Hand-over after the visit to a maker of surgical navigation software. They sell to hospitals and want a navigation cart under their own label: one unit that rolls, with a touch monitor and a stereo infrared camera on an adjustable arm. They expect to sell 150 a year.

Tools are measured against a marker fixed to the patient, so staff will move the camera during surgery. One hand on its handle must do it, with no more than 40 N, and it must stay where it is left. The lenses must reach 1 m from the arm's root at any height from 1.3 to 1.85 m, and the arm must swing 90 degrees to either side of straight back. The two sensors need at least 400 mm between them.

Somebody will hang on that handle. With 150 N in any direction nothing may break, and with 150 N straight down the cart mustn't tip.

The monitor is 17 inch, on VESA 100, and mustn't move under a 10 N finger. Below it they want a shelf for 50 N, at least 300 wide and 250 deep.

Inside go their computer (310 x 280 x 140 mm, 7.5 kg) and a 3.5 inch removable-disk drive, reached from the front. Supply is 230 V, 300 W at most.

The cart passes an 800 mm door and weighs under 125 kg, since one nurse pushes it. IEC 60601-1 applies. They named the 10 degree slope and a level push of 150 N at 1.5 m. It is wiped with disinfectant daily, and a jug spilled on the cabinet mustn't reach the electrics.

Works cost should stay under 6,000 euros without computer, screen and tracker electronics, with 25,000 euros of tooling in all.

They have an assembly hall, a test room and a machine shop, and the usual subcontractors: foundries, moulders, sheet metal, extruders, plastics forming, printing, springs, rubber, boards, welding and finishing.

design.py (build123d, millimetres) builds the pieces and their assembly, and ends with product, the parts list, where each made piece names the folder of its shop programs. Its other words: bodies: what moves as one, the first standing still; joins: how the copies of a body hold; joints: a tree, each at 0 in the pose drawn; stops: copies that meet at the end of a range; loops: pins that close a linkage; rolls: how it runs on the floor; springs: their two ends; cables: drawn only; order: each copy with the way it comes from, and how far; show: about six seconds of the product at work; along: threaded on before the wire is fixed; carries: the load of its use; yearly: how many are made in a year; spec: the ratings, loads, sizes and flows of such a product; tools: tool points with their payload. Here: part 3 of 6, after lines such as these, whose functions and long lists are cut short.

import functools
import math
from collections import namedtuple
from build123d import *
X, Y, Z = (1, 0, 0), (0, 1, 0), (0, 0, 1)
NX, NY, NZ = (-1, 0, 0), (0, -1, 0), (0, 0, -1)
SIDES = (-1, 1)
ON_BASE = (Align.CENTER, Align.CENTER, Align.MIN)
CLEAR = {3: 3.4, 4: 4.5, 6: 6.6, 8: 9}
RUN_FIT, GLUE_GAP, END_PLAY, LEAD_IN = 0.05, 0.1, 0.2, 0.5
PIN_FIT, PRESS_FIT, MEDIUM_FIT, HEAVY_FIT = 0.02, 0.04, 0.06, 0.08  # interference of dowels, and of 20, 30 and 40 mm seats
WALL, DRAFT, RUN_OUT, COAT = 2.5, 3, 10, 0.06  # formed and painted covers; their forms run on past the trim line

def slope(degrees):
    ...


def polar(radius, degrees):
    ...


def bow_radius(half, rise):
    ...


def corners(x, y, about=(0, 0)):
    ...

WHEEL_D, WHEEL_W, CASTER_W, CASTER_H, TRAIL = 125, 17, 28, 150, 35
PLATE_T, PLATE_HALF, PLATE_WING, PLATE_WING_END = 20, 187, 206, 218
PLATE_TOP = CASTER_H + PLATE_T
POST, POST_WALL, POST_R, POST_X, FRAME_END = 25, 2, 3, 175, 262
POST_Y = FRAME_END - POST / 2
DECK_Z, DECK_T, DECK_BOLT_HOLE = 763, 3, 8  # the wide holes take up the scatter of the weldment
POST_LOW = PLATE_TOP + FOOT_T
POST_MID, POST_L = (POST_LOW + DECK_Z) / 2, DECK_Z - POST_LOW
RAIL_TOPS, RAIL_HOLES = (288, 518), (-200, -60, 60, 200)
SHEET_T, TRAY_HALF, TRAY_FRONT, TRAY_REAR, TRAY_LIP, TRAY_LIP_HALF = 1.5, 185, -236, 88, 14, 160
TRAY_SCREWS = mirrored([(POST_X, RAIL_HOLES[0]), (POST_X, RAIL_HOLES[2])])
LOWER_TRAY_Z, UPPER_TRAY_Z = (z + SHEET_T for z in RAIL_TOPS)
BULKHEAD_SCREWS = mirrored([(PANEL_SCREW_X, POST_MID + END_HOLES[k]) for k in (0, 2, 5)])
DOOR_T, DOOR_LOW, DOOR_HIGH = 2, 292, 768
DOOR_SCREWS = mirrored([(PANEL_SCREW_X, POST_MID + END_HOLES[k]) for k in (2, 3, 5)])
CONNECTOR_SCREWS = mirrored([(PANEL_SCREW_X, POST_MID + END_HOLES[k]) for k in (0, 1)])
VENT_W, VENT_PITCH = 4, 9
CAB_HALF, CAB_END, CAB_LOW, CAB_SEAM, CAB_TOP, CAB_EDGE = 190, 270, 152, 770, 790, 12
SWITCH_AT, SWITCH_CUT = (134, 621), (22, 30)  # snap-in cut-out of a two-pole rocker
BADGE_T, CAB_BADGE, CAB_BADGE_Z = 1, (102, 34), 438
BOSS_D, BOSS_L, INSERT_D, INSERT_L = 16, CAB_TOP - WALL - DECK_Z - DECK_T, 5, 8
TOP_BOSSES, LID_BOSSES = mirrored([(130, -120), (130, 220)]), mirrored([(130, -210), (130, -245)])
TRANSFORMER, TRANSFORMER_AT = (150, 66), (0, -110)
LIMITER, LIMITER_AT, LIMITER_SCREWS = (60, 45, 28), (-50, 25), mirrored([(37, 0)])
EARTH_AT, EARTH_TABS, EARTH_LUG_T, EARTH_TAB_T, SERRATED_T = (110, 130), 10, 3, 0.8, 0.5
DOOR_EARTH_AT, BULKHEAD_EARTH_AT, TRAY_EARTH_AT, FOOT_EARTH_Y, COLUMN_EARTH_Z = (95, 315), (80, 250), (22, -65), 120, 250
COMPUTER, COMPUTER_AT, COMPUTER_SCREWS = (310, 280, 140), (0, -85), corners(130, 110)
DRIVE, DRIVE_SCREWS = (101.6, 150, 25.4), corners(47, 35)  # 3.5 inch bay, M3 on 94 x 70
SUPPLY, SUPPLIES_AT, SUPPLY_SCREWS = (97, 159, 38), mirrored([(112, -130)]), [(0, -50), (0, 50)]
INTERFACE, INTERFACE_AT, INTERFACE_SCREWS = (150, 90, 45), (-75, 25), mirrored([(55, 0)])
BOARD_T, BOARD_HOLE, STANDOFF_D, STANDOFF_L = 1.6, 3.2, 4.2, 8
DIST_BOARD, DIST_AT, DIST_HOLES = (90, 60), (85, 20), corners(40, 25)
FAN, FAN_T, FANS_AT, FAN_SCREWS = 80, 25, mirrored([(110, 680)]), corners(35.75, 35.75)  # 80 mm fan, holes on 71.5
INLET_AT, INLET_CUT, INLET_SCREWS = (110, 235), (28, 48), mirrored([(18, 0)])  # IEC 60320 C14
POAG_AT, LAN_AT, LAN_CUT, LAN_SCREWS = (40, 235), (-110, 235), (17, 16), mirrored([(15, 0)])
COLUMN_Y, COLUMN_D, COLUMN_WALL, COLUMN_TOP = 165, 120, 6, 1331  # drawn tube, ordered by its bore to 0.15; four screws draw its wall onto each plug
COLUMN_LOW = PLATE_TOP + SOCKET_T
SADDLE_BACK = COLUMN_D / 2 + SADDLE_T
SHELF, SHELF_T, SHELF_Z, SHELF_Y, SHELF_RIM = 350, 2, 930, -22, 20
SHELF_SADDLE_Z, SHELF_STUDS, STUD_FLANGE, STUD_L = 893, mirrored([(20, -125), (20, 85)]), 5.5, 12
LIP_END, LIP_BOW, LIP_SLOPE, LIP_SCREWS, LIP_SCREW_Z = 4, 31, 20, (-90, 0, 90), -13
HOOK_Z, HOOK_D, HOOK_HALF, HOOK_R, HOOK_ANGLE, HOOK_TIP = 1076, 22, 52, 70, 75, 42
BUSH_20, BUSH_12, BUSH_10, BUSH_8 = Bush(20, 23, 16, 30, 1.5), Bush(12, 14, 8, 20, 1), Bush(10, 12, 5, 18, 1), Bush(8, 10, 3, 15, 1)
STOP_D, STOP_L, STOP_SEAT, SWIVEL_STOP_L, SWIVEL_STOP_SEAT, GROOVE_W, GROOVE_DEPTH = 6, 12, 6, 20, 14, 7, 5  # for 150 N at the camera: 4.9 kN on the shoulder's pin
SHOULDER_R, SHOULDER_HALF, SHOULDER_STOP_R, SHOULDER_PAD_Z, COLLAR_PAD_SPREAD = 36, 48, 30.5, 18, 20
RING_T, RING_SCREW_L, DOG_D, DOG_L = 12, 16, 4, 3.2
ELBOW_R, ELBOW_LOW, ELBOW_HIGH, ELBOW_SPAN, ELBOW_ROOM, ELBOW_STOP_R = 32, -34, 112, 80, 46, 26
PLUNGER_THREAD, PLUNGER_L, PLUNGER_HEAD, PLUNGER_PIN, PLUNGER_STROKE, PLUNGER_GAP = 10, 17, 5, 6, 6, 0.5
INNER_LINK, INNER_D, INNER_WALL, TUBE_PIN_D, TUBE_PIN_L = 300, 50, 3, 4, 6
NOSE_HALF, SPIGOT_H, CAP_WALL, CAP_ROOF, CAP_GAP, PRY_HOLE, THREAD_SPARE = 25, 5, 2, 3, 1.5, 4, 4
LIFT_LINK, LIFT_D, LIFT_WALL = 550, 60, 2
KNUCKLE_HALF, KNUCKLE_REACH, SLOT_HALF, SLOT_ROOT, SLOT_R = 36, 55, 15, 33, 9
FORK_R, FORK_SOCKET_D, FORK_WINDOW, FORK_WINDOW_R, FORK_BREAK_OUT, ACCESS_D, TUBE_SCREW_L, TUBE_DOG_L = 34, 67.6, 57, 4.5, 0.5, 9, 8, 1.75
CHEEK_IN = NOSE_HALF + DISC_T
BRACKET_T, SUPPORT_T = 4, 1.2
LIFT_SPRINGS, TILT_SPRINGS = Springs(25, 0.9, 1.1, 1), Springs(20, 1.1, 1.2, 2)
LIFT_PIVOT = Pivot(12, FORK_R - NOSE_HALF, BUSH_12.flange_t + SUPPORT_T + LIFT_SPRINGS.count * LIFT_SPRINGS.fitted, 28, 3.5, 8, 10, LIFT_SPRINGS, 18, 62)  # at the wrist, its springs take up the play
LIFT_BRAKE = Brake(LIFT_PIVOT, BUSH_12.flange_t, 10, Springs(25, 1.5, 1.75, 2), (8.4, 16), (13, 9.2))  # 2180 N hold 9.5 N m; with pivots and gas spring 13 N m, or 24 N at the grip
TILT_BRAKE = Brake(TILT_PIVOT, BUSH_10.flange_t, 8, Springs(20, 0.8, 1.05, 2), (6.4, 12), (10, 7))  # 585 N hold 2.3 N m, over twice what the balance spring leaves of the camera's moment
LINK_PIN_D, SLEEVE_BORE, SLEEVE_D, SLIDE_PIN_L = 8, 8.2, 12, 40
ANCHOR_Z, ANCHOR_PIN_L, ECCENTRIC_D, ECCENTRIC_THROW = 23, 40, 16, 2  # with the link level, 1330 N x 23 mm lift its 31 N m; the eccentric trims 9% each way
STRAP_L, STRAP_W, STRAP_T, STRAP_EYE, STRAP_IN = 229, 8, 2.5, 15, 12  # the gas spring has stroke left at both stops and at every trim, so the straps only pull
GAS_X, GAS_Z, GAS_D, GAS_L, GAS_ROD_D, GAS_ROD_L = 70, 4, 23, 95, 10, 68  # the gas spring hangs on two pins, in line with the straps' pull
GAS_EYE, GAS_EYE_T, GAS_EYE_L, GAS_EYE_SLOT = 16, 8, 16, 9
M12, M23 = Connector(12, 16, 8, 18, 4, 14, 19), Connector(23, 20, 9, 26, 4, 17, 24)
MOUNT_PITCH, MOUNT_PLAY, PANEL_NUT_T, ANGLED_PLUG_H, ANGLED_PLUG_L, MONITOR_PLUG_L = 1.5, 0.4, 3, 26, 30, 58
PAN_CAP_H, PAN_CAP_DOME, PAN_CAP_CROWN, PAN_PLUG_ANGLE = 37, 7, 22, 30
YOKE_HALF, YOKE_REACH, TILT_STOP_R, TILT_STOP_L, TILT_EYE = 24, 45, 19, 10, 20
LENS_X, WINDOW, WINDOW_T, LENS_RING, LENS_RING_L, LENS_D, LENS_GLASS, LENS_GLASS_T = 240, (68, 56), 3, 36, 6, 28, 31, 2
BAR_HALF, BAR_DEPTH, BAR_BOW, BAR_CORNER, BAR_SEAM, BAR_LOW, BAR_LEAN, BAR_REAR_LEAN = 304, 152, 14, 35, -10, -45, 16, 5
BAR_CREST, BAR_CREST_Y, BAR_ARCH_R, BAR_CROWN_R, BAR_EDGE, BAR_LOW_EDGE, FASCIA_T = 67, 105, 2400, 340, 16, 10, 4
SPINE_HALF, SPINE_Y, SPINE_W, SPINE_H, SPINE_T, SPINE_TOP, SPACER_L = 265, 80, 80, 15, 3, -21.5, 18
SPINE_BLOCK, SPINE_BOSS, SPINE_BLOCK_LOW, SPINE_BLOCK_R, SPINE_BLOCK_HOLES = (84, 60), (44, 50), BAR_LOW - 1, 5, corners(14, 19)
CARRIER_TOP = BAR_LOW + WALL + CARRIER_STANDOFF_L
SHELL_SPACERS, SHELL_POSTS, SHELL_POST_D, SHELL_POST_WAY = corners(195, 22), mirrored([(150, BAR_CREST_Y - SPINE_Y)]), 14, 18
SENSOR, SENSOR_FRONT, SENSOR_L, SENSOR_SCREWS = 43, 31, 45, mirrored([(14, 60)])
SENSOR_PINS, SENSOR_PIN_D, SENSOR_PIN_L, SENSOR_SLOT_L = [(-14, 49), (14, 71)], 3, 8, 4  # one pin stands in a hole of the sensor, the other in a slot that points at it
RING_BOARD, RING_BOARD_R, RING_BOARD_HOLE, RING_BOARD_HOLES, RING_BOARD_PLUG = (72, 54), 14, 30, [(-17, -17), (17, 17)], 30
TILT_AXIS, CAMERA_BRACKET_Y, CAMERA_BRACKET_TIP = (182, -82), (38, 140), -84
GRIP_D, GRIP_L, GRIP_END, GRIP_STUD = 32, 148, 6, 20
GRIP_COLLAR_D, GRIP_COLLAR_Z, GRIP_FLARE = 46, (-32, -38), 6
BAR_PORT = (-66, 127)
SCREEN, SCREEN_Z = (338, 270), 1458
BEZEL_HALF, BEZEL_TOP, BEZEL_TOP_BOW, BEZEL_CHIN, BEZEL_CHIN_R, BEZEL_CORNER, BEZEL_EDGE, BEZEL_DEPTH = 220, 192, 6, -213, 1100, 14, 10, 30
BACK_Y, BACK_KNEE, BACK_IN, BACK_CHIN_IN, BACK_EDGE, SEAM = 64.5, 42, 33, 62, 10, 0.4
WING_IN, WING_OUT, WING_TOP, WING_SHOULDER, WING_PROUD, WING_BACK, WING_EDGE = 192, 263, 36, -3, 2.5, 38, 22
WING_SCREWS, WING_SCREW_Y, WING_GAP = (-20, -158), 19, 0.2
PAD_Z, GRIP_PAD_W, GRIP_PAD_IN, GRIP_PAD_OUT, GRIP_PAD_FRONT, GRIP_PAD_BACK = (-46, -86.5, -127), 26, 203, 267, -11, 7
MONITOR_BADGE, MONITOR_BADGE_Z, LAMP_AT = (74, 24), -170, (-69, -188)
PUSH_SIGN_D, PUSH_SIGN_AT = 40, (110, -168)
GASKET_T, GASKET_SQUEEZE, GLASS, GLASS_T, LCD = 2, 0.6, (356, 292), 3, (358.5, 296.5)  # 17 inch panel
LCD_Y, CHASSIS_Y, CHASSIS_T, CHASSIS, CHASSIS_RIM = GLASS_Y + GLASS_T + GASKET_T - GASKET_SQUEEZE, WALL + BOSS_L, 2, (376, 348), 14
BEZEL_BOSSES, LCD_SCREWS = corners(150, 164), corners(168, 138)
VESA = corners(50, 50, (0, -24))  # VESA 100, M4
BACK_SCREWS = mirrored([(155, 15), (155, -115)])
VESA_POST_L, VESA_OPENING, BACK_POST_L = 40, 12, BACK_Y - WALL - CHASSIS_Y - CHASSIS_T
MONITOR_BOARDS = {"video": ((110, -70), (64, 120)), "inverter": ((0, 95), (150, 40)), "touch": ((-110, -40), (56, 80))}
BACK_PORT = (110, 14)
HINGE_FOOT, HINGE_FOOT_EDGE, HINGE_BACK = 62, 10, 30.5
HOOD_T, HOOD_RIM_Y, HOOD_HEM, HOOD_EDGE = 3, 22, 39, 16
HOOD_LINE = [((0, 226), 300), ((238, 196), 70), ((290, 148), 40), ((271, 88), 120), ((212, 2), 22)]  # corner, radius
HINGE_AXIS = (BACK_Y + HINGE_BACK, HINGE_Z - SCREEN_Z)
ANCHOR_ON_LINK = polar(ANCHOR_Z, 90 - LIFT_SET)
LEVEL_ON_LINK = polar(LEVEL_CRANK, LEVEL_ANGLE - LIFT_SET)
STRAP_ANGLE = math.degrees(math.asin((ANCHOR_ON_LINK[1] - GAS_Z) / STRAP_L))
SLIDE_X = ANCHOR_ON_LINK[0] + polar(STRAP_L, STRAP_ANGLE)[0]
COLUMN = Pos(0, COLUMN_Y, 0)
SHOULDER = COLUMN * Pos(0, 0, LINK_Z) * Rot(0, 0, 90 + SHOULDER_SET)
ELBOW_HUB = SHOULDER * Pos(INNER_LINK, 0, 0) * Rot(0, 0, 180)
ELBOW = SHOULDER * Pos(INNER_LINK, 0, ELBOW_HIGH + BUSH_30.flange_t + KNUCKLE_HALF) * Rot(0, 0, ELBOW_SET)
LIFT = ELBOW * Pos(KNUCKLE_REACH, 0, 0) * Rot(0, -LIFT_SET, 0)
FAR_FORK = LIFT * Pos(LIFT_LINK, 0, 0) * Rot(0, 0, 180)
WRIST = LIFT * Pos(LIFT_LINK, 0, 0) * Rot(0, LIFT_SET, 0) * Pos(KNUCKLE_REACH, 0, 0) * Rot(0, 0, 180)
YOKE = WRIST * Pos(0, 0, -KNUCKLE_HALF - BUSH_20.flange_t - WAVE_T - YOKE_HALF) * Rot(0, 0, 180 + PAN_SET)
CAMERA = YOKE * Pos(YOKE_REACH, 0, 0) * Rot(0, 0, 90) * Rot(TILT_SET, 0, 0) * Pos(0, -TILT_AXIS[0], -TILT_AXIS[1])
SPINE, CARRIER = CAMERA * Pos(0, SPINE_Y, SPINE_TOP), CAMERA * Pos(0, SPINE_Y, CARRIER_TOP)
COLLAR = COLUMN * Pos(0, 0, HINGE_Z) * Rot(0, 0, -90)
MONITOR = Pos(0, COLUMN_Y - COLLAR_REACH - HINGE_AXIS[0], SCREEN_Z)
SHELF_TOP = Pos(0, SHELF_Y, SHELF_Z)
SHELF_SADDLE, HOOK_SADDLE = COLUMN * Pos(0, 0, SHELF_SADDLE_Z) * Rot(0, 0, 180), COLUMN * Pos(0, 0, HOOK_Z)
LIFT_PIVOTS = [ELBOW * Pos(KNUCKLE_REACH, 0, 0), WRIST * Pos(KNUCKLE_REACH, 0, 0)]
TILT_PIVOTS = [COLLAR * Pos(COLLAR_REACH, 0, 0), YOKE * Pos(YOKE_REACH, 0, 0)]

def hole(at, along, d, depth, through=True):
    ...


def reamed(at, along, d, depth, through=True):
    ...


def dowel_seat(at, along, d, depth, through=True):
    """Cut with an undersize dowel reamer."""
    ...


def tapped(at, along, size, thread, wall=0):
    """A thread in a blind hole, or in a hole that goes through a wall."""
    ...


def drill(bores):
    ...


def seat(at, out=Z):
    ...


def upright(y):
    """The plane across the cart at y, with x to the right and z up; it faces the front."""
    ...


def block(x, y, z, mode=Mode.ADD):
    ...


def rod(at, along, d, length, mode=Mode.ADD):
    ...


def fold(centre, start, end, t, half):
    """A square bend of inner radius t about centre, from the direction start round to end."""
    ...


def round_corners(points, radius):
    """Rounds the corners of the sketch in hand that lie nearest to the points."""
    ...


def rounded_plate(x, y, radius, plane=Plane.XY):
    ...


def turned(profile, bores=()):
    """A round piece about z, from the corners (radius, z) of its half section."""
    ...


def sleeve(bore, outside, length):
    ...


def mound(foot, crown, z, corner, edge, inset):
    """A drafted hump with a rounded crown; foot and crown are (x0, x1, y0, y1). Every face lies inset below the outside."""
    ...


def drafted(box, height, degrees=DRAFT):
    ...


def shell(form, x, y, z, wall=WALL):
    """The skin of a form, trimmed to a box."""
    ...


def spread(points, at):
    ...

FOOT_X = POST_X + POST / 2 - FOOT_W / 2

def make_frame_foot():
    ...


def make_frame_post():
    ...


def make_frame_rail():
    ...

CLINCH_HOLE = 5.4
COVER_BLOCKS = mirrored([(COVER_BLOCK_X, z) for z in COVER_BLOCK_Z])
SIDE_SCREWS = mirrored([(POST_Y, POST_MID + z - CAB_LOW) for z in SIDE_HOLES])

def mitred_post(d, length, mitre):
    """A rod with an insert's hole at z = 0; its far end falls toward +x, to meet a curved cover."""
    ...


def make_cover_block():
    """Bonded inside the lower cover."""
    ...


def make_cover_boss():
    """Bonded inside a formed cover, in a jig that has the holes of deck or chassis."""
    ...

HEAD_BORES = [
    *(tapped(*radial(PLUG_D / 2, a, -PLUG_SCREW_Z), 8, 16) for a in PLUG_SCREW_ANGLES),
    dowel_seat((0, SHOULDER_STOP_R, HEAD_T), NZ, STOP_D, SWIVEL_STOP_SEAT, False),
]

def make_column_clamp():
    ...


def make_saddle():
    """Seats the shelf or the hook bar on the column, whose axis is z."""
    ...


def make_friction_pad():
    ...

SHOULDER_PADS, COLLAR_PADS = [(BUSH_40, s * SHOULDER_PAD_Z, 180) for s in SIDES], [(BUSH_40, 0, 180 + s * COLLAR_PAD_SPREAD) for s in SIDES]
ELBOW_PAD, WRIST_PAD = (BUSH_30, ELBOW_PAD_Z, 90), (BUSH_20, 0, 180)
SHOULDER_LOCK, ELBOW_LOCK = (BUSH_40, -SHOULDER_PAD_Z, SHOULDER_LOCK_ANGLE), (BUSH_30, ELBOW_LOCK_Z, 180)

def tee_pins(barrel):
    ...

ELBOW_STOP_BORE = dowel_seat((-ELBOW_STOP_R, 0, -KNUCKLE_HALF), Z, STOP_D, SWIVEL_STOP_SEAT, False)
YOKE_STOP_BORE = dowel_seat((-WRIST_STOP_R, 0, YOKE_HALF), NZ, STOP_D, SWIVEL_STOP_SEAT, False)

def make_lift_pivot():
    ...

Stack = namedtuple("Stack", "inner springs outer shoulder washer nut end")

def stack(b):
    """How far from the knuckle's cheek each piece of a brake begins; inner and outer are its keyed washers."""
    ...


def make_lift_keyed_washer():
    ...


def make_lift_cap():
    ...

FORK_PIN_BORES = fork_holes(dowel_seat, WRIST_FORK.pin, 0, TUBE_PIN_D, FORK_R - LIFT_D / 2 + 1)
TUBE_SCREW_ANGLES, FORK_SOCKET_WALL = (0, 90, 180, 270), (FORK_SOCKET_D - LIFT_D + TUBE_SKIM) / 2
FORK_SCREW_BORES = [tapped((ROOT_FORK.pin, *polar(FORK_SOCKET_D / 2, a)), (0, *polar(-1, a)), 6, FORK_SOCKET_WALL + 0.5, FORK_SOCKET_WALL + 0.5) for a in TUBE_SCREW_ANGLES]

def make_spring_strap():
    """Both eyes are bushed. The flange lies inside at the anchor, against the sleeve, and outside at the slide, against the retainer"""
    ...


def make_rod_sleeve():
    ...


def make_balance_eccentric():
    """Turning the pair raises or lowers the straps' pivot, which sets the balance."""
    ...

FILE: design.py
SHELL_POST_MITRE = math.degrees(math.asin(SHELL_POSTS[1][0] / (BAR_ARCH_R - WALL)))
SHELL_POST_L = polar(BAR_ARCH_R - WALL, SHELL_POST_MITRE)[0] - BAR_ARCH_R + BAR_CREST - CARRIER_TOP - GLUE_GAP


def make_shell_post():
    """Bonded under the roof of the top shell; it passes through the spine, and stands on the carrier at z = 0."""
    return mitred_post(SHELL_POST_D, SHELL_POST_L, SHELL_POST_MITRE)


def make_illuminator_board():
    with BuildPart() as part:
        with BuildSketch():
            RectangleRounded(*RING_BOARD, RING_BOARD_R)
            Circle(RING_BOARD_HOLE / 2, mode=Mode.SUBTRACT)
            with Locations(RING_BOARD_HOLES):
                Circle(BOARD_HOLE / 2, mode=Mode.SUBTRACT)
        extrude(amount=BOARD_T)
    return part.part


def bare_board(size, holes):
    with BuildPart() as part:
        with BuildSketch():
            RectangleRounded(*size, 2)
            with Locations(holes):
                Circle(BOARD_HOLE / 2, mode=Mode.SUBTRACT)
        extrude(amount=BOARD_T)
    return part.part


def make_distribution_board():
    return bare_board(DIST_BOARD, DIST_HOLES)


def tilt_bores(side, axis, stop):
    """The bush seat and the stop pin's seat in one cheek of a tilt bracket."""
    x = side * (CHEEK_IN + BRACKET_T)
    return [reamed((x, *axis), (-side, 0, 0), BUSH_10.outside, BRACKET_T), dowel_seat((x, *stop), (-side, 0, 0), STOP_D, BRACKET_T)]


CAMERA_STOP = (TILT_AXIS[0] - TILT_STOP_R, TILT_AXIS[1])
CAMERA_BRACKET_BORES = [b for s in SIDES for b in tilt_bores(s, TILT_AXIS, CAMERA_STOP)]
CAMERA_BRACKET_SCREW_BORES = [hole((x, SPINE_Y + y, SPINE_BLOCK_LOW), NZ, CLEAR[4], BRACKET_T) for x, y in SPINE_BLOCK_HOLES]


def make_camera_bracket():
    t, flat, top = BRACKET_T, CHEEK_IN - BRACKET_T, SPINE_BLOCK_LOW
    (front, rear), (y, z) = CAMERA_BRACKET_Y, TILT_AXIS
    with BuildPart() as part:
        block((-flat, flat), (front, rear), (top - t, top))
        for s in SIDES:
            fold((s * flat, (front + rear) / 2, top - 2 * t), Z, (s, 0, 0), t, (rear - front) / 2)
            with BuildSketch(Plane.YZ.offset(s * (CHEEK_IN + t / 2))):
                Polygon((front, CAMERA_BRACKET_TIP), (rear, z - TILT_EYE), (y, z - TILT_EYE), (y, z + TILT_EYE), (rear, z + TILT_EYE), (rear, top - 2 * t), (front, top - 2 * t), align=None)
                with Locations(TILT_AXIS):
                    Circle(TILT_EYE)
                round_corners([(front, CAMERA_BRACKET_TIP), (rear, z - TILT_EYE)], 10)
                round_corners([(rear, z + TILT_EYE)], 3)
            extrude(amount=t / 2, both=True)
        drill([hole((0, SPINE_Y, top), NZ, CLEAR[8], t), *CAMERA_BRACKET_SCREW_BORES, *CAMERA_BRACKET_BORES])
    return part.part


GRIP_BORE = tapped((0, 0, 0), NZ, 8, GRIP_STUD + 1)


def make_camera_grip():
    """It takes a sterile sleeve, which ends at the flared collar."""
    r, collar, (top, low) = GRIP_D / 2, GRIP_COLLAR_D / 2, GRIP_COLLAR_Z
    with BuildPart() as part:
        with BuildSketch(Plane.XZ):
            Polygon((0, 0), (0, -GRIP_L), (r, -GRIP_L), (r, low - GRIP_FLARE), (collar, low), (collar, top), (r, top + GRIP_FLARE), (r, 0), align=None)
            round_corners([(r, -GRIP_L), (r, low - GRIP_FLARE), (r, top + GRIP_FLARE)], GRIP_END)
        revolve(axis=Axis.Z)
        drill([GRIP_BORE])
    return part.part


# ---------------------------------------------------------------- monitor


def bezel_outline(y, inset, chin_inset=None, corner=None):
    top_r = bow_radius(BEZEL_HALF, BEZEL_TOP_BOW)
    with BuildSketch(upright(y)) as outline:
        Rectangle(2 * (BEZEL_HALF - inset), 500)
        with Locations((0, BEZEL_TOP - top_r)):
            Circle(top_r - inset, mode=Mode.INTERSECT)
        with Locations((0, BEZEL_CHIN + BEZEL_CHIN_R)):
            Circle(BEZEL_CHIN_R - (chin_inset or inset), mode=Mode.INTERSECT)
        fillet(vertices(), corner or BEZEL_CORNER - inset)
    return outline.sketch


@functools.cache
def bezel_form(inset):
    with BuildPart() as form:
        loft([bezel_outline(y, inset + (BEZEL_DEPTH - y) * slope(DRAFT)) for y in (inset, BEZEL_DEPTH + RUN_OUT)], ruled=True)
        fillet(form.edges().group_by(Axis.Y)[0], BEZEL_EDGE - inset)
    return form.part


def wing_screw(side, z, out=0):
    """The place of a wing's screw, so far out from the bezel's drafted side, and the direction into the monitor."""
    normal = Vector(side, -slope(DRAFT), 0).normalized()
    return tuple(Vector(side * (BEZEL_HALF - (BEZEL_DEPTH - WING_SCREW_Y) * slope(DRAFT)), WING_SCREW_Y, z) + normal * out), tuple(-normal)


BEZEL_BORES = [hole(*wing_screw(s, z, 0.5), CLEAR[4], WALL + 1) for s in SIDES for z in WING_SCREWS]
LAMP_BORE = hole((LAMP_AT[0], 0, LAMP_AT[1]), Y, 3.1, WALL)


def screen_opening():
    return rounded_plate(*[(-v / 2, v / 2) for v in SCREEN], 3, upright(WALL))


def make_bezel():
    with BuildPart() as part:
        shell(bezel_form, (-300, 300), (-1, BEZEL_DEPTH), (-300, 300))
        extrude(screen_opening(), amount=WALL, mode=Mode.SUBTRACT)
        drill([LAMP_BORE, *BEZEL_BORES])
    return part.part


@functools.cache
def back_form(inset):
    """A short rim, then slopes up to the flat back; the long one at the chin clears the column when the monitor tilts."""
    rise = BACK_Y - BACK_KNEE
    sunk = [inset * math.tan(math.atan2(rise, run) / 2) for run in (BACK_IN, BACK_CHIN_IN)]
    knee = BACK_KNEE - 0.6 * inset
    rim = [bezel_outline(y, inset + (y - BEZEL_DEPTH) * slope(DRAFT)) for y in (BEZEL_DEPTH - RUN_OUT, knee)]
    with BuildPart() as form:
        loft([*rim, bezel_outline(BACK_Y - inset, BACK_IN + sunk[0], BACK_CHIN_IN + sunk[1], BEZEL_CORNER)], ruled=True)
        fillet(form.edges().group_by(Axis.Y)[-1], 2 * BACK_EDGE - inset)
        fillet([e for e in form.edges() if abs(e.bounding_box().min.Y - knee) + e.bounding_box().size.Y < 0.01], BACK_EDGE - inset)
    return form.part


BACK_VENTS = [(x, -100 - k * VENT_PITCH) for x in (-90, 0, 90) for k in range(4)] + [(-112, 10 - k * VENT_PITCH) for k in range(4)]
REAR_SHELL_BORES = [hole((x, BACK_Y, z), NY, CLEAR[4] + 0.5, WALL) for x, z in BACK_SCREWS]


def back_vents():
    with BuildSketch(upright(BACK_Y)) as vents:
        with Locations(BACK_VENTS):
            SlotOverall(56, VENT_W + 0.5)
    return vents.sketch


def make_rear_shell():
    with BuildPart() as part:
        shell(back_form, (-300, 300), (BEZEL_DEPTH + SEAM, 100), (-300, 300))
        extrude(back_vents(), amount=WALL, mode=Mode.SUBTRACT)
        drill(REAR_SHELL_BORES + [hole((x, BACK_Y, z), NY, d, WALL) for points, d in ((VESA, VESA_OPENING), ([BACK_PORT], M23.mount + MOUNT_PLAY)) for x, z in points])
    return part.part


PAD_HALF = (GRIP_PAD_OUT - GRIP_PAD_IN) / 2
PAD_X, PAD_STEP = GRIP_PAD_IN + PAD_HALF, BEZEL_HALF + 3

def wing_body(inset):
    with BuildPart() as body:
        with BuildSketch(upright(-WING_PROUD)):
            Polygon((WING_IN, -300), (WING_OUT + 5, -300), (WING_OUT + 5, WING_SHOULDER - 3 - 1.2 * inset), (WING_IN, WING_TOP - 1.2 * inset), align=None)
            with Locations((0, BEZEL_CHIN + BEZEL_CHIN_R)):
                Circle(BEZEL_CHIN_R + WING_PROUD - inset, mode=Mode.INTERSECT)
        extrude(amount=-WING_PROUD - WING_BACK)
        with BuildSketch():
            out, front, back = WING_OUT - inset, inset - WING_PROUD, WING_BACK - inset
            Polygon((WING_IN, front), (out, front), (out, back), (BEZEL_HALF + SEAM, back), (BEZEL_HALF + SEAM, BEZEL_DEPTH), (WING_IN, BEZEL_DEPTH), align=None)
            round_corners([(out, front)], WING_EDGE - inset)
            round_corners([(out, back)], WING_EDGE / 2 - inset)
        extrude(amount=300, both=True, mode=Mode.INTERSECT)
    return body.part


def wing_hollow():
    """Open toward the monitor; it leaves a floor for the pads and a boss for each screw."""
    with BuildPart() as hollow:
        add(wing_body(WALL))
        block((BEZEL_HALF - 5, WING_OUT), (GRIP_PAD_BACK - 1, WING_BACK), (-300, 300), Mode.INTERSECT)
        block((WING_IN, WING_OUT), (0, GRIP_PAD_BACK + WALL), (PAD_Z[-1] - GRIP_PAD_W / 2 - WALL, PAD_Z[0] + GRIP_PAD_W / 2 + WALL), Mode.SUBTRACT)
        for z in WING_SCREWS:
            block((WING_IN, BEZEL_HALF + INSERT_L + 5), (0, WING_BACK), (z - 6, z + 6), Mode.SUBTRACT)
    return hollow.part


@functools.cache
def make_right_wing():
    """A handhold that laps over the bezel's side."""
    with BuildPart() as part:
        add(wing_body(0))
        add(bezel_form(-WING_GAP), mode=Mode.SUBTRACT)
        add(wing_hollow(), mode=Mode.SUBTRACT)
        with BuildSketch(upright(-WING_PROUD)):
            with Locations([(PAD_X, z) for z in PAD_Z]):
                SlotOverall(2 * PAD_HALF + SEAM, GRIP_PAD_W + SEAM)
            with Locations((PAD_STEP, 0)):
                Rectangle(100, 500, align=(Align.MIN, Align.CENTER), mode=Mode.INTERSECT)
        extrude(amount=-WING_PROUD - GRIP_PAD_BACK, mode=Mode.SUBTRACT)
        drill([hole(*wing_screw(1, z, INSERT_L + 3), INSERT_D, INSERT_L + 4) for z in WING_SCREWS])
    return part.part


def make_left_wing():
    with BuildPart() as part:
        add(mirror(make_right_wing(), Plane.YZ, mode=Mode.PRIVATE))
    return part.part


def pad_form(inset):
    foot, height = (-PAD_HALF, PAD_HALF, -GRIP_PAD_W / 2, GRIP_PAD_W / 2), GRIP_PAD_BACK - GRIP_PAD_FRONT
    return mound(foot, drafted(foot, height), (0, height), GRIP_PAD_W / 2 - 1.2, GRIP_PAD_W / 2 - 3, inset)


def make_wing_pad():
    """A hollow, round-backed pad that wraps the wing's edge; z = 0 lies on the floor of its recess."""
    step, face = PAD_STEP + SEAM / 2 - PAD_X, GRIP_PAD_BACK + WING_PROUD
    with BuildPart() as part:
        add(pad_form(0))
        add(pad_form(WALL), mode=Mode.SUBTRACT)
        with BuildSketch(Plane.XZ):
            Polygon((-PAD_HALF, 0), (step + face * slope(DRAFT), 0), (step, face), (-PAD_HALF, face), align=None)
        extrude(amount=GRIP_PAD_W, both=True, mode=Mode.SUBTRACT)
    return part.part


def make_monitor_badge():
    with BuildPart() as part:
        with BuildSketch():
            Ellipse(MONITOR_BADGE[0] / 2, MONITOR_BADGE[1] / 2)
        extrude(amount=BADGE_T)
    return part.part


def make_pushing_sign():
    """The no-pushing sign, ISO 7010-P017, printed on the back of clear acrylic."""
    r = PUSH_SIGN_D / 2
    return turned([(0, 0), (r, 0), (r, BADGE_T), (0, BADGE_T)])


def make_screen_gasket():
    with BuildPart() as part:
        with BuildSketch():
            RectangleRounded(*GLASS, 2)
            RectangleRounded(SCREEN[0] + 2, SCREEN[1] + 2, 2, mode=Mode.SUBTRACT)
        extrude(amount=GASKET_T)
    return part.part


def board_holes(size):
    return corners(size[0] / 2 - 4, size[1] / 2 - 4)


BOARD_STANDOFFS = [p for at, size in MONITOR_BOARDS.values() for p in spread(board_holes(size), at)]
CHASSIS_WAYS = [(110, 50), (-110, 30), (-110, 95)]


def make_monitor_chassis():
    """y = 0 bears on the LCD's back."""
    t, flat = CHASSIS_T, CHASSIS[0] / 2 - 2 * CHASSIS_T
    with BuildPart() as part:
        with BuildSketch(upright(t)):
            Rectangle(2 * flat, CHASSIS[1])
            for points, d in ((BEZEL_BOSSES, CLEAR[4] + 1), (LCD_SCREWS, CLEAR[3] + 0.4), (VESA, CLINCH_HOLE), (BACK_SCREWS, CLINCH_HOLE), (BOARD_STANDOFFS, STANDOFF_D), (CHASSIS_WAYS, 24)):
                with Locations(points):
                    Circle(d / 2, mode=Mode.SUBTRACT)
        extrude(amount=t)
        for s in SIDES:
            fold((s * flat, -t, 0), Y, (s, 0, 0), t, CHASSIS[1] / 2)
            block((s * (flat + t), s * CHASSIS[0] / 2), (t - CHASSIS_RIM, -t), (-CHASSIS[1] / 2, CHASSIS[1] / 2))
    return part.part


HINGE_Y = CHASSIS_Y + CHASSIS_T + VESA_POST_L
MONITOR_STOP = (HINGE_AXIS[0], HINGE_AXIS[1] - TILT_STOP_R)
HINGE_BORES = {s: tilt_bores(s, HINGE_AXIS, MONITOR_STOP) for s in SIDES}


def hinge_bracket(side):
    """An angle from two VESA holes to the tilt pivot, in the monitor's frame."""
    t, (y, z) = BRACKET_T, HINGE_AXIS
    low, high, heel = VESA[0][1] - HINGE_FOOT_EDGE, VESA[-1][1] + HINGE_FOOT_EDGE, CHEEK_IN + 2 * t
    with BuildPart() as part:
        with BuildSketch(upright(HINGE_Y + t)):
            Polygon(*[(side * x, h) for x, h in ((heel, low), (HINGE_FOOT, low), (HINGE_FOOT, high), (heel, high))[::side]], align=None)
            round_corners([(side * HINGE_FOOT, low), (side * HINGE_FOOT, high)], 6)
            with Locations([p for p in VESA if p[0] * side > 0]):
                Circle(CLEAR[4] / 2, mode=Mode.SUBTRACT)
        extrude(amount=t)
        fold((side * heel, HINGE_Y + 2 * t, (low + high) / 2), NY, (-side, 0, 0), t, (high - low) / 2)
        with BuildSketch(Plane.YZ.offset(side * (CHEEK_IN + t / 2))):
            root, eye = HINGE_Y + 2 * t, HINGE_FOOT_EDGE + 5
            outer = [(y - 6, low), (y + eye, z - 2 * TILT_STOP_R)]
            Polygon((root, low), *outer, (y + eye, z), (y, z + eye), (root + 6, high), (root, high), align=None)
            with Locations(HINGE_AXIS):
                Circle(eye)
            round_corners(outer, 8)
        extrude(amount=t / 2, both=True)
        drill(HINGE_BORES[side])
    return part.part


def make_right_hinge_bracket():
    return hinge_bracket(1)


def make_left_hinge_bracket():
    return hinge_bracket(-1)


def hood_outline(y, inset):
    line = HOOD_LINE + [((-x, z), r) for (x, z), r in reversed(HOOD_LINE[1:])]
    with BuildSketch(upright(y)) as outline:
        Polygon(*[p for p, _ in reversed(line)], align=None)
        for p, r in line:
            round_corners([p], r)
        offset(amount=-inset)
    return outline.sketch


@functools.cache
def hood_form(inset):
    back = BACK_Y + HOOD_T
    with BuildPart() as form:
        loft([hood_outline(y, inset + (y - HOOD_RIM_Y) * slope(DRAFT)) for y in (HOOD_RIM_Y - RUN_OUT, back - inset)], ruled=True)
        fillet(form.edges().group_by(Axis.Y)[-1], HOOD_EDGE - inset)
    return form.part


def make_hood():
    with BuildPart() as part:
        shell(hood_form, (-320, 320), (HOOD_RIM_Y, 100), (HOOD_HEM, 300), HOOD_T)
    return part.part


# ---------------------------------------------------------------- bought parts

HEADS = {"ISO7380": {3: (5.7, 1.65, 2), 4: (7.6, 2.2, 2.5), 6: (10.5, 3.3, 4), 8: (14, 4.4, 5)}, "ISO4762": {6: (10, 6, 5), 8: (13, 8, 6)}}


def hexagon(flats, z, mode=Mode.ADD):
    with BuildSketch(Plane.XY.offset(z[0])) as section_:
        RegularPolygon(flats / 2, 6, major_radius=False)
    extrude(section_.sketch, amount=z[1] - z[0], mode=mode)


@functools.cache
def screw(standard, size, length):
    head, height, key = HEADS[standard][size]
    with BuildPart() as part:
        rod((0, 0, 0), Z, head, height)
        fillet(part.edges().group_by(Axis.Z)[-1], 0.8 * height if standard == "ISO7380" else 0.1 * size)
        rod((0, 0, 0), NZ, size, length)
        hexagon(key, (0.4 * height, height), Mode.SUBTRACT)
    return part.part


def button(size, length):
    return screw("ISO7380", size, length)


def cap_screw(size, length):
    return screw("ISO4762", size, length)


@functools.cache
def set_screw(size, length):
    with BuildPart() as part:
        rod((0, 0, 0), NZ, size, length)
        hexagon(size / 2, (-length / 2, 0), Mode.SUBTRACT)
    return part.part


@functools.cache
def dog_screw(length, dog):
    with BuildPart() as part:
        add(set_screw(6, length - dog))
        rod((0, 0, -length), Z, DOG_D, dog)
    return part.part


@functools.cache
def dowel(d, length):
    c = d / 10
    return turned([(0, 0), (d / 2 - c, 0), (d / 2, c), (d / 2, length - c), (d / 2 - c, length), (0, length)])


@functools.cache
def nut(size, flats, height):
    with BuildPart() as part:
        hexagon(flats, (0, height))
        rod((0, 0, 0), Z, size, height, Mode.SUBTRACT)
    return part.part


@functools.cache
def hex_spacer(size, flats, length):
    """Its stud points down from z = 0."""
    with BuildPart() as part:
        hexagon(flats, (0, length))
        rod((0, 0, 0), NZ, size, 5)
        rod((0, 0, length), NZ, size, 10, Mode.SUBTRACT)
    return part.part


def sunk_nut(size, outside, length):
    """An insert or a rivet nut, flush at z = 0."""
    return turned([(size / 2, -length), (outside / 2, -length), (outside / 2, 0), (size / 2, 0)])


def make_weld_stud():
    return turned([(0, 0), (STUD_FLANGE / 2, 0), (STUD_FLANGE / 2, 0.8), (2, 0.8), (2, STUD_L), (0, STUD_L)])


def make_clinch_nut():
    return turned([(2, -0.9), (CLINCH_HOLE / 2, -0.9), (CLINCH_HOLE / 2, 0), (3.95, 0), (3.95, 2), (2, 2)])


def pin(d, z):
    return turned([(0, z[0]), (d / 2, z[0]), (d / 2, z[1]), (0, z[1])])


@functools.cache
def bush(b):
    """z = 0 is the mouth of its seat; the flange stands above it. It is sold oversize, for an H7 seat."""
    low, r = b.flange_t - b.length, (b.outside + PRESS_FIT) / 2
    return turned([(b.bore / 2, low), (r, low), (r, 0), (b.flange / 2, 0), (b.flange / 2, b.flange_t), (b.bore / 2, b.flange_t)])


def lock_nut(n):
    with BuildPart() as part:
        add(sleeve(n.thread, n.outside, n.width))
        with PolarLocations(n.outside / 2, 4):
            Box(4, 5, n.width, align=ON_BASE, mode=Mode.SUBTRACT)
    return part.part


def disc_spring(p, s):
    """Its inner rim stands on z = 0."""
    bore = p.d / 2 + 0.1
    return turned([(bore, 0), (s.outside / 2, s.fitted - s.t), (s.outside / 2, s.fitted), (bore, s.t)])


def support_ring(p):
    return sleeve(p.d + 0.1, p.support, SUPPORT_T)


def cable_bush(bore, outside, length, wall=0):
    """Its flange stands above z = 0; a barb catches behind a thin wall."""
    r = outside / 2
    barb = [(r + 1, -wall), (r, -wall)] if wall else []
    return turned([(bore / 2, -length), (r, -length), *barb, (r, 0), (r + 2, 0), (r + 2, 1.5), (bore / 2, 1.5)])


def make_column_seal():
    """A V-ring, stretched on the column; its lip presses on the top cover, which lies at z = 0."""
    r, lip = COLUMN_D / 2 - 1.3, -0.5
    return turned([(r, 3), (r + 4, 3), (r + 8, lip), (r + 9.5, lip), (r + 5.5, 4), (r + 7, 4), (r + 6, 9), (r, 9)])


def panel_socket(c):
    """z = 0 lies on the panel."""
    with BuildPart() as part:
        rod((0, 0, 0), NZ, c.mount, c.mount_l)
        hexagon(c.flange, (0, c.flange_t))
        rod((0, 0, 0), Z, c.coupling, c.top)
    return part.part


def make_camera_plug():
    """An angled plug in its socket's frame; the cable leaves along +x."""
    with BuildPart() as part:
        rod((0, 0, M12.flange_t + 1), Z, 15, 12)
        rod((0, 0, M12.top), Z, 13, ANGLED_PLUG_H + 7 - M12.top)
        fillet(part.edges().group_by(Axis.Z)[-1], 3)
        rod((0, 0, ANGLED_PLUG_H), X, 11, ANGLED_PLUG_L)
        rod((0, 0, 0), Z, M12.coupling, M12.top, Mode.SUBTRACT)
    return part.part


def make_monitor_plug():
    low, r = M23.flange_t + 1, M23.coupling / 2
    return turned([(r, low), (r + 2, low), (r + 2, 25), (r, 25), (r, 48), (r - 2, 50), (r - 2, MONITOR_PLUG_L), (0, MONITOR_PLUG_L), (0, M23.top), (r, M23.top)])


def make_plunger_body():
    """z = 0 is its nose."""
    with BuildPart() as part:
        rod((0, 0, 0), Z, PLUNGER_THREAD, PLUNGER_L)
        hexagon(12, (PLUNGER_L, PLUNGER_L + PLUNGER_HEAD))
        rod((0, 0, 0), Z, PLUNGER_PIN + 0.1, PLUNGER_L, Mode.SUBTRACT)
        rod((0, 0, 0), Z, 4.1, PLUNGER_L + PLUNGER_HEAD, Mode.SUBTRACT)
    return part.part


def make_plunger_pin():
    """Pin and knob, pulled out and turned to their rest."""
    r, knob = PLUNGER_PIN / 2, PLUNGER_L + PLUNGER_HEAD + PLUNGER_STROKE
    return turned([(0, 0), (r - LEAD_IN, 0), (r, LEAD_IN), (r, PLUNGER_L), (2, PLUNGER_L), (2, knob), (6, knob), (6, knob + 4), (10, knob + 8), (10, knob + 10), (7, knob + 12), (0, knob + 12)])


def gas_eye(way):
    """An eye about the y axis, with its neck along x."""
    rod((0, -GAS_EYE_T / 2, 0), Y, GAS_EYE, GAS_EYE_T)
    block((0, way * GAS_EYE_L), (-GAS_EYE_T / 2, GAS_EYE_T / 2), (-6, 6))
    rod((0, -GAS_EYE_T / 2, 0), Y, LINK_PIN_D + 0.1, GAS_EYE_T, Mode.SUBTRACT)


def make_gas_spring_body():
    with BuildPart() as part:
        rod((GAS_EYE_L, 0, 0), X, GAS_D, GAS_L)
        chamfer(part.edges().filter_by(GeomType.CIRCLE), 2)
        rod((GAS_EYE_L + GAS_L, 0, 0), NX, GAS_ROD_D + 0.1, GAS_L - 10, Mode.SUBTRACT)
        gas_eye(1)
    return part.part


def make_gas_spring_rod():
    with BuildPart() as part:
        rod((-GAS_EYE_L, 0, 0), NX, GAS_ROD_D, GAS_ROD_L)
        gas_eye(-1)
    return part.part


AXLE_D, STEM_D, STEM_L, CASTER_NECK = 16, 20, 22, 46


def make_caster_stem():
    """z = 0 bears on the base plate."""
    with BuildPart() as part:
        rod((0, 0, 0), Z, 12, PLATE_T - 1)
        hexagon(30, (-8, 0))
        rod((0, 0, -8), NZ, STEM_D, STEM_L)
    return part.part


AXLE = (0, -TRAIL, WHEEL_D / 2 - CASTER_H)


def make_caster_body():
    with BuildPart() as part:
        with BuildSketch(Plane.YZ):
            with Locations(AXLE[1:]):
                Circle(WHEEL_D / 2 - 1)
            with Locations((0, -8.1)):
                Rectangle(CASTER_NECK, 70, align=(Align.CENTER, Align.MAX))
        extrude(amount=CASTER_W / 2, both=True)
        rod((0, 0, -8.1), NZ, CASTER_NECK + 2, 14)
        block((-13, 13), (-TRAIL - 42, -20), (-28, -22))  # the brake pedal
        rod((0, 0, 0), NZ, STEM_D + 0.1, 8 + STEM_L, Mode.SUBTRACT)
        rod((-CASTER_W, *AXLE[1:]), X, AXLE_D + 0.1, 2 * CASTER_W, Mode.SUBTRACT)
    return part.part


def make_caster_wheels():
    r, inner = WHEEL_D / 2, CASTER_W / 2 + 0.5
    outer = inner + WHEEL_W
    half = [(AXLE_D / 2, inner), (r, inner), (r, outer), (r - 12, outer), (r - 15, outer - 3), (20, outer - 3), (17, outer), (0, outer)]
    with BuildPart() as part:
        with BuildSketch(Plane.XZ):
            Polygon(*[(x, -z) for x, z in reversed(half)], *half, align=None)
            fillet(vertices().group_by(Axis.X)[-1], 5)
        revolve(axis=Axis.Z)
    return part.part


def under(points, size, depth=8):
    return [hole((x, y, 0), Z, size, depth, False) for x, y in points]


def unit(size, bores, slots=0):
    """A boxed unit that stands on z = 0, with cooling slots pressed into its lid."""
    with BuildPart() as part:
        Box(*size, align=ON_BASE)
        fillet(part.edges().filter_by(Axis.Y), 2)
        if slots:
            with Locations((0, 0, size[2])), GridLocations(0, 10, 1, slots):
                Box(0.6 * size[0], 4, 3, mode=Mode.SUBTRACT)
        drill(bores)
    return part.part


COMPUTER_BORES, SUPPLY_BORES, INTERFACE_BORES, DRIVE_BORES = under(COMPUTER_SCREWS, 4), under(SUPPLY_SCREWS, 4), under(INTERFACE_SCREWS, 4), under(DRIVE_SCREWS, 3, 6)


def make_disk_drive():
    with BuildPart() as part:
        add(unit(DRIVE, DRIVE_BORES))
        front = -DRIVE[1] / 2
        block((-48, 48), (front, front + 20), (13, 21), Mode.SUBTRACT)
        block((28, 42), (front - 1.5, front), (4, 9))
    return part.part


def make_transformer():
    with BuildPart() as part:
        add(sleeve(8.5, *TRANSFORMER))
        fillet([e for e in part.edges().filter_by(GeomType.CIRCLE) if e.radius > 10], 14)
    return part.part


def make_inrush_limiter():
    with BuildPart() as part:
        Box(*LIMITER, align=ON_BASE)
        Box(LIMITER[0] + 26, 20, 2, align=ON_BASE)
        drill(under(LIMITER_SCREWS, CLEAR[4], 2))
    return part.part


def earth_terminal(size, tabs, t):
    """A ring for a screw, with 6.3 mm tabs."""
    with BuildPart() as part:
        add(sleeve(size + 0.4, 3 * size, t))
        with PolarLocations(2 * size, tabs):
            Box(2 * size, 6.3, t, align=ON_BASE)
    return part.part


FAN_BORES = under(FAN_SCREWS, 4.3, FAN_T)


def make_fan():
    with BuildPart() as part:
        with BuildSketch():
            RectangleRounded(FAN, FAN, 4)
            Circle(FAN / 2 - 2, mode=Mode.SUBTRACT)
        extrude(amount=FAN_T)
        rod((0, 0, 1), Z, 32, FAN_T - 2)
        Box(FAN - 2, 4, 3, align=ON_BASE)
        with Locations((0, 0, FAN_T / 2 + 1)), PolarLocations(25, 7):
            Box(22, 20, 1.2, rotation=(40, 0, 0))
        drill(FAN_BORES)
    return part.part


INLET_DEPTH, PLUG_NOSE, PLUG_FLAT = 55, (22, 15, 16), 15


def make_mains_inlet():
    """z = 0 lies on the panel; the filter is behind it."""
    with BuildPart() as part:
        extrude(rounded_plate((-23, 23), (-27, 27), 4), amount=3)
        extrude(rounded_plate(*[(0.2 - v / 2, v / 2 - 0.2) for v in INLET_CUT], 1), amount=-INLET_DEPTH)
        block((-PLUG_NOSE[0] / 2, PLUG_NOSE[0] / 2), (-PLUG_NOSE[1] / 2, PLUG_NOSE[1] / 2), (3 - PLUG_NOSE[2], 3), Mode.SUBTRACT)
        block((-11, 11), (-22, -12), (3, 4))  # the fuse drawer
        drill(under(INLET_SCREWS, CLEAR[3], 3))
    return part.part


def make_appliance_plug():
    with BuildPart() as part:
        with Locations((0, 0, -PLUG_NOSE[2])):
            Box(*PLUG_NOSE, align=ON_BASE)
        loft([rounded_plate((-14, 14), (-10, 10), 4), rounded_plate((-7, 7), (-7, 7), 4, Plane.XY.offset(35))])
    return part.part


def make_wall_plug():
    with BuildPart() as part:
        add(turned([(0, 0), (6, 0), (8, -18), (18, -30), (18, -48), (0, -48)]))
        block((-20, 20), (-PLUG_FLAT, PLUG_FLAT), (-50, 0), Mode.INTERSECT)
        for s in SIDES:
            rod((s * 9.5, 0, -48), NZ, 4.8, 19)
    return part.part


def make_equipotential_pin():
    with BuildPart() as part:
        hexagon(10, (0, 4))
        rod((0, 0, 4), Z, 6, 15)
        rod((0, 0, 0), NZ, 6, 14)
    return part.part


LAN_BORES = [hole((x, y, 0), NZ, 3, 8, False) for x, y in LAN_SCREWS]


def make_network_isolator():
    with BuildPart() as part:
        block((-20, 20), (-12, 12), (-40, 0))
        block((-6, 6), (-5, 5), (-14, 0), Mode.SUBTRACT)
        drill(LAN_BORES)
    return part.part


def make_mains_switch():
    """z = 0 lies on the panel's face."""
    w, h = SWITCH_CUT[0] / 2 - 0.1, SWITCH_CUT[1] / 2 - 0.1
    with BuildPart() as part:
        extrude(rounded_plate((-w - 2, w + 2), (-h - 1.5, h + 1.5), 1.5), amount=2)
        extrude(rounded_plate((-w, w), (-h, h), 2), amount=-26)
        with BuildSketch(Plane.YZ):
            Polygon((-12, 2), (12, 2), (12, 3), (0, 3.5), (-12, 7), align=None)
            for s in SIDES:
                Polygon(*[(s * h, -WALL - 6), (s * (h + 0.6), -WALL - 0.1), (s * h, -WALL - 0.1)][::s], align=None)
        extrude(amount=8, both=True)
    return part.part


def make_lamp():
    return turned([(0, -4), (0.5, -4), (0.5, 0), (1.9, 0), (1.9, 1), (1.5, 1), (1.5, 4.2), (0.8, 5.1), (0, 5.2)])


LCD_BORES = [hole((x, CHASSIS_Y, z), NY, 3, 6, False) for x, z in LCD_SCREWS]
LCD_BACK = CHASSIS_Y - 5


def make_lcd():
    with BuildPart() as part:
        block((-LCD[0] / 2, LCD[0] / 2), (LCD_Y, LCD_BACK), (-LCD[1] / 2, LCD[1] / 2))
        block((-140, 140), (LCD_BACK, LCD_BACK + 2), (-145, -122))  # the driver board
        for x, z in LCD_SCREWS:
            block((x - 8, x + 8), (LCD_BACK, CHASSIS_Y), (z - 8, z + 8))
        drill(LCD_BORES)
    return part.part


def make_touch_glass():
    with BuildPart() as part:
        Box(*GLASS, GLASS_T, align=ON_BASE)
    return part.part


def stuffed_board(size, holes):
    with BuildPart() as part:
        add(bare_board(size, holes))
        with Locations((0, 0, BOARD_T)):
            Box(0.3 * size[0], 0.3 * size[1], 3, align=ON_BASE)
            with GridLocations(0, size[1] - 10, 1, 2):
                Box(0.45 * size[0], 8, 8, align=ON_BASE)
            with GridLocations(size[0] - 12, 0, 2, 1):
                Box(8, 0.35 * size[1], 8, align=ON_BASE)
    return part.part


def monitor_board(name):
    size = MONITOR_BOARDS[name][1]
    return stuffed_board(size, board_holes(size))


SENSOR_BORES = [
    *(hole((x, y, -SENSOR / 2), Z, 4, 8, False) for x, y in SENSOR_SCREWS),
    *(hole((x, SENSOR_FRONT, z), Y, 3, 7, False) for x, z in RING_BOARD_HOLES),
]
SENSOR_PIN_BORE = hole((*SENSOR_PINS[0], -SENSOR / 2), Z, SENSOR_PIN_D + 0.01, SENSOR_PIN_L - 1, False)


def make_image_sensor():
    with BuildPart() as part:
        block((-SENSOR / 2, SENSOR / 2), (SENSOR_FRONT, SENSOR_FRONT + SENSOR_L), (-SENSOR / 2, SENSOR / 2))
        rod((0, SENSOR_FRONT, 0), NY, LENS_D, SENSOR_FRONT - FASCIA_T - 2)
        rod((0, FASCIA_T + 2, 0), Y, LENS_D - 8, 3, Mode.SUBTRACT)
        drill(SENSOR_BORES + [SENSOR_PIN_BORE])
        (x0, y0), (x1, y1) = SENSOR_PINS
        with BuildSketch(Plane.XY.offset(-SENSOR / 2)):
            with Locations((x1, y1)):
                SlotOverall(SENSOR_SLOT_L, SENSOR_PIN_BORE.d, rotation=math.degrees(math.atan2(y1 - y0, x1 - x0)))
        extrude(amount=SENSOR_PIN_BORE.depth, mode=Mode.SUBTRACT)
    return part.part


# ---------------------------------------------------------------- places


def seats(points, z, out=Z, frame=Location()):
    return [frame * seat((x, y, z), out) for x, y in points]


def faces_at(points, y, out, frame=Location()):
    return [frame * Location(Plane((x, y, z), x_dir=X, z_dir=out)) for x, z in points]


def mouths(frame, bores, out=0):
    """Places on the mouths of holes, so far above them, with z pointing out."""
    return [frame * seat(b.at, -Vector(b.along)) * Pos(0, 0, out) for b in bores]


def flanks(frames, y):
    """Places on both sides of a pivot that runs along y, with z pointing out."""
    return [f * seat((0, s * y, 0), (0, s, 0)) for f in frames for s in SIDES]


def pad_place(frame, b, z, degrees, out=0):
    """A place so far out from a spindle's face, with z pointing out."""
    return frame * Rot(0, 0, degrees) * seat(((b.bore - RUN_FIT) / 2 + out, 0, z), X)


def back_to_back(springs):
    return [Pos(), Pos(0, 0, 2 * springs.fitted) * FLIP]


POSTS = [Pos(x, y, POST_MID) * turn for (x, y), turn in zip(corners(POST_X, POST_Y), (Rot(0, 0, 180), Rot(180, 0, 0), Rot(0, 180, 0), Rot()))]
RAILS = [Pos(s * POST_X, 0, z - POST / 2) * Rot(90, 0, 0) for z in RAIL_TOPS for s in SIDES]
SIDE_COVERS = [Location(Plane((s * CAB_HALF, 0, CAB_LOW), x_dir=(0, s, 0), z_dir=(s, 0, 0))) for s in SIDES]
BULKHEAD_FACE, REAR_FACE, DECK_TOP = -FRAME_END - SHEET_T, FRAME_END + DOOR_T, DECK_Z + DECK_T
COVER_BLOCK_PLACES = [Location(Plane((x, BULKHEAD_FACE, z), x_dir=(x, 0, 0), z_dir=NY)) for x, z in COVER_BLOCKS]
BOSS_PLACES = seats(TOP_BOSSES + LID_BOSSES, DECK_TOP) + faces_at(BEZEL_BOSSES, CHASSIS_Y, NY, MONITOR)
SHELL_POST_PLACES = [CARRIER * Pos(x, y, 0) * Rot(0, 0, 180 * (x < 0)) for x, y in SHELL_POSTS]
LIP = SHELF_TOP * Pos(0, -SHELF / 2, 0)
HOOK = HOOK_SADDLE * Pos(0, SADDLE_BACK + HOOK_D / 2, 0)
FLIP = Rot(180, 0, 0)
COLUMN_TUBE, HEAD = COLUMN * Pos(0, 0, COLUMN_LOW), COLUMN * Pos(0, 0, COLUMN_TOP)
FORKS = [LIFT, FAR_FORK]
ALONG_LINK = Rot(0, 90, 0)
ANCHOR = LIFT_PIVOTS[0] * Pos(0, 0, ANCHOR_Z)
LEVEL_PINS = [LIFT * Pos(x + LEVEL_ON_LINK[0], 0, LEVEL_ON_LINK[1]) for x in (0, LIFT_LINK)]
STRAP = LIFT * Pos(ANCHOR_ON_LINK[0], 0, ANCHOR_ON_LINK[1]) * Rot(0, STRAP_ANGLE, 0)
STRAP_BUSH_PLACES = [STRAP * seat((x, s * y, 0), (0, s * out, 0)) for s in SIDES for x, y, out in ((0, STRAP_IN, -1), (STRAP_L, STRAP_IN + STRAP_T, 1))]
SLIDE = LIFT * Pos(SLIDE_X, 0, 0)
GAS_PIN, SLIDE_PIN = LIFT * Pos(GAS_X, 0, GAS_Z), SLIDE * Pos(0, 0, GAS_Z)
ACROSS = Rot(90, 0, 0)
LENSES = [CAMERA * Pos(s * LENS_X, 0, 0) for s in SIDES]
RING_BOARD_Y = SENSOR_FRONT - SPACER_L
MONITOR_BOARD_Y = CHASSIS_Y + STANDOFF_L
PAD_PLACES = [MONITOR * Location(Plane((s * PAD_X, GRIP_PAD_BACK, z), x_dir=(s, 0, 0), z_dir=NY)) for s in SIDES for z in PAD_Z]
SWIVEL_PADS = [*((SHOULDER, *pad) for pad in SHOULDER_PADS), (ELBOW_HUB, *ELBOW_PAD), (WRIST, *WRIST_PAD), *((COLLAR, *pad) for pad in COLLAR_PADS)]
PLUNGERS = [pad_place(SHOULDER, *SHOULDER_LOCK, PLUNGER_GAP), pad_place(ELBOW_HUB, *ELBOW_LOCK, PLUNGER_GAP)]
CAMERA_SOCKETS = [WRIST * Pos(0, 0, KNUCKLE_HALF + PAN_CAP_H + PAN_CAP_DOME) * Rot(0, 0, PAN_PLUG_ANGLE), CAMERA * Location(Plane((*BAR_PORT, BAR_LOW - COAT), x_dir=Y, z_dir=NZ))]
MONITOR_SOCKET = faces_at([BACK_PORT], BACK_Y + COAT, Y, MONITOR)[0]
COIL = TILT_PIVOTS[1] * ACROSS
CORD_END = (140, 175, CAB_TOP + COAT + PLUG_FLAT)
INLET = faces_at([INLET_AT], REAR_FACE, Y)[0]
EARTH_STUD = Pos(*EARTH_AT, PLATE_TOP + SERRATED_T)
DOOR_EARTH, BULKHEAD_EARTH = faces_at([DOOR_EARTH_AT], FRAME_END - SERRATED_T, NY)[0], faces_at([BULKHEAD_EARTH_AT], SERRATED_T - FRAME_END, Y)[0]
TRAY_EARTH, FRAME_EARTH = Pos(*TRAY_EARTH_AT, UPPER_TRAY_Z + SERRATED_T) * Rot(0, 0, 90), Pos(FOOT_X, FOOT_EARTH_Y, POST_LOW + SERRATED_T) * Rot(0, 0, 90)
COLUMN_EARTH = COLUMN * Location(Plane((COLUMN_D / 2 + SERRATED_T, 0, COLUMN_EARTH_Z), x_dir=NZ, z_dir=X))
SHEET_EARTHS = [(DOOR_EARTH, DOOR_T), (BULKHEAD_EARTH, SHEET_T), (TRAY_EARTH, SHEET_T)]

RIVET_NUT_PLACES = [
    *faces_at(BULKHEAD_SCREWS, -FRAME_END, NY),
    *faces_at(DOOR_SCREWS + CONNECTOR_SCREWS, FRAME_END, Y),
    *(p for f in SIDE_COVERS for p in seats(SIDE_SCREWS, -WALL, frame=f)),
    *(p for z in RAIL_TOPS for p in seats(TRAY_SCREWS, z)),
]
INSERT_PLACES = [
    *(p * FLIP for p in BOSS_PLACES + COVER_BLOCK_PLACES + SHELL_POST_PLACES),
    *faces_at([(x, LIP_SCREW_Z) for x in LIP_SCREWS], 0, Y, LIP),
    *(MONITOR * seat(*wing_screw(s, z, WING_GAP)) for s in SIDES for z in WING_SCREWS),
]
SWIVEL_STOP_PLACES = [mouths(f, [b], -b.depth)[0] for f, b in ((HEAD, HEAD_BORES[-1]), (ELBOW, ELBOW_STOP_BORE), (YOKE, YOKE_STOP_BORE))]
TILT_STOP_PLACES = mouths(MONITOR, [HINGE_BORES[s][1] for s in SIDES], 0.5 - TILT_STOP_L) + mouths(CAMERA, CAMERA_BRACKET_BORES[1::2], 0.5 - TILT_STOP_L)
*LIFT_PIVOT_PLACES, LIFT_BRAKE_PLACE = flanks(LIFT_PIVOTS[::-1], NOSE_HALF)
*TILT_PIVOT_PLACES, TILT_BRAKE_PLACE = flanks(TILT_PIVOTS, NOSE_HALF)
LIFT_STACKS, TILT_STACKS = flanks(LIFT_PIVOTS[1:], FORK_R + BUSH_12.flange_t), flanks(TILT_PIVOTS[:1], CHEEK_IN + BRACKET_T + BUSH_10.flange_t)
ON_LIFT_BRAKE, ON_TILT_BRAKE = (Stack(*(place * Pos(0, 0, z) for z in stack(b))) for place, b in ((LIFT_BRAKE_PLACE, LIFT_BRAKE), (TILT_BRAKE_PLACE, TILT_BRAKE)))
TUBE_SCREW_PLACES = mouths(LIFT, FORK_SCREW_BORES, TUBE_SCREW_L - TUBE_DOG_L - FORK_SOCKET_WALL - RUN_FIT / 2)
TUBE_PIN_PLACES = [
    *mouths(SHOULDER, tee_pins(SHOULDER_R), -TUBE_PIN_L - 0.2),
    *mouths(ELBOW_HUB, tee_pins(ELBOW_R), -TUBE_PIN_L - 0.2),
    *mouths(FAR_FORK, FORK_PIN_BORES, -TUBE_PIN_L - 0.2),
]

if __name__ == "__main__":
    stem, caster, wheels = make_caster_stem(), make_caster_body(), make_caster_wheels()
    foot, post, rail, clamp, saddle = make_frame_foot(), make_frame_post(), make_frame_rail(), make_column_clamp(), make_saddle()
    boss, cover_block, shell_post, insert, clinch = make_cover_boss(), make_cover_block(), make_shell_post(), sunk_nut(4, INSERT_D, INSERT_L), make_clinch_nut()
    supply, fan, standoff, stud = unit(SUPPLY, SUPPLY_BORES, 10), make_fan(), sleeve(3, STANDOFF_D, STANDOFF_L), make_weld_stud()
    strap, rod_sleeve, eccentric, friction_pad = make_spring_strap(), make_rod_sleeve(), make_balance_eccentric(), make_friction_pad()
    lift_pivot, lift_cap, lift_spring, lift_keyed = make_lift_pivot(), make_lift_cap(), disc_spring(LIFT_PIVOT, LIFT_SPRINGS), make_lift_keyed_washer()
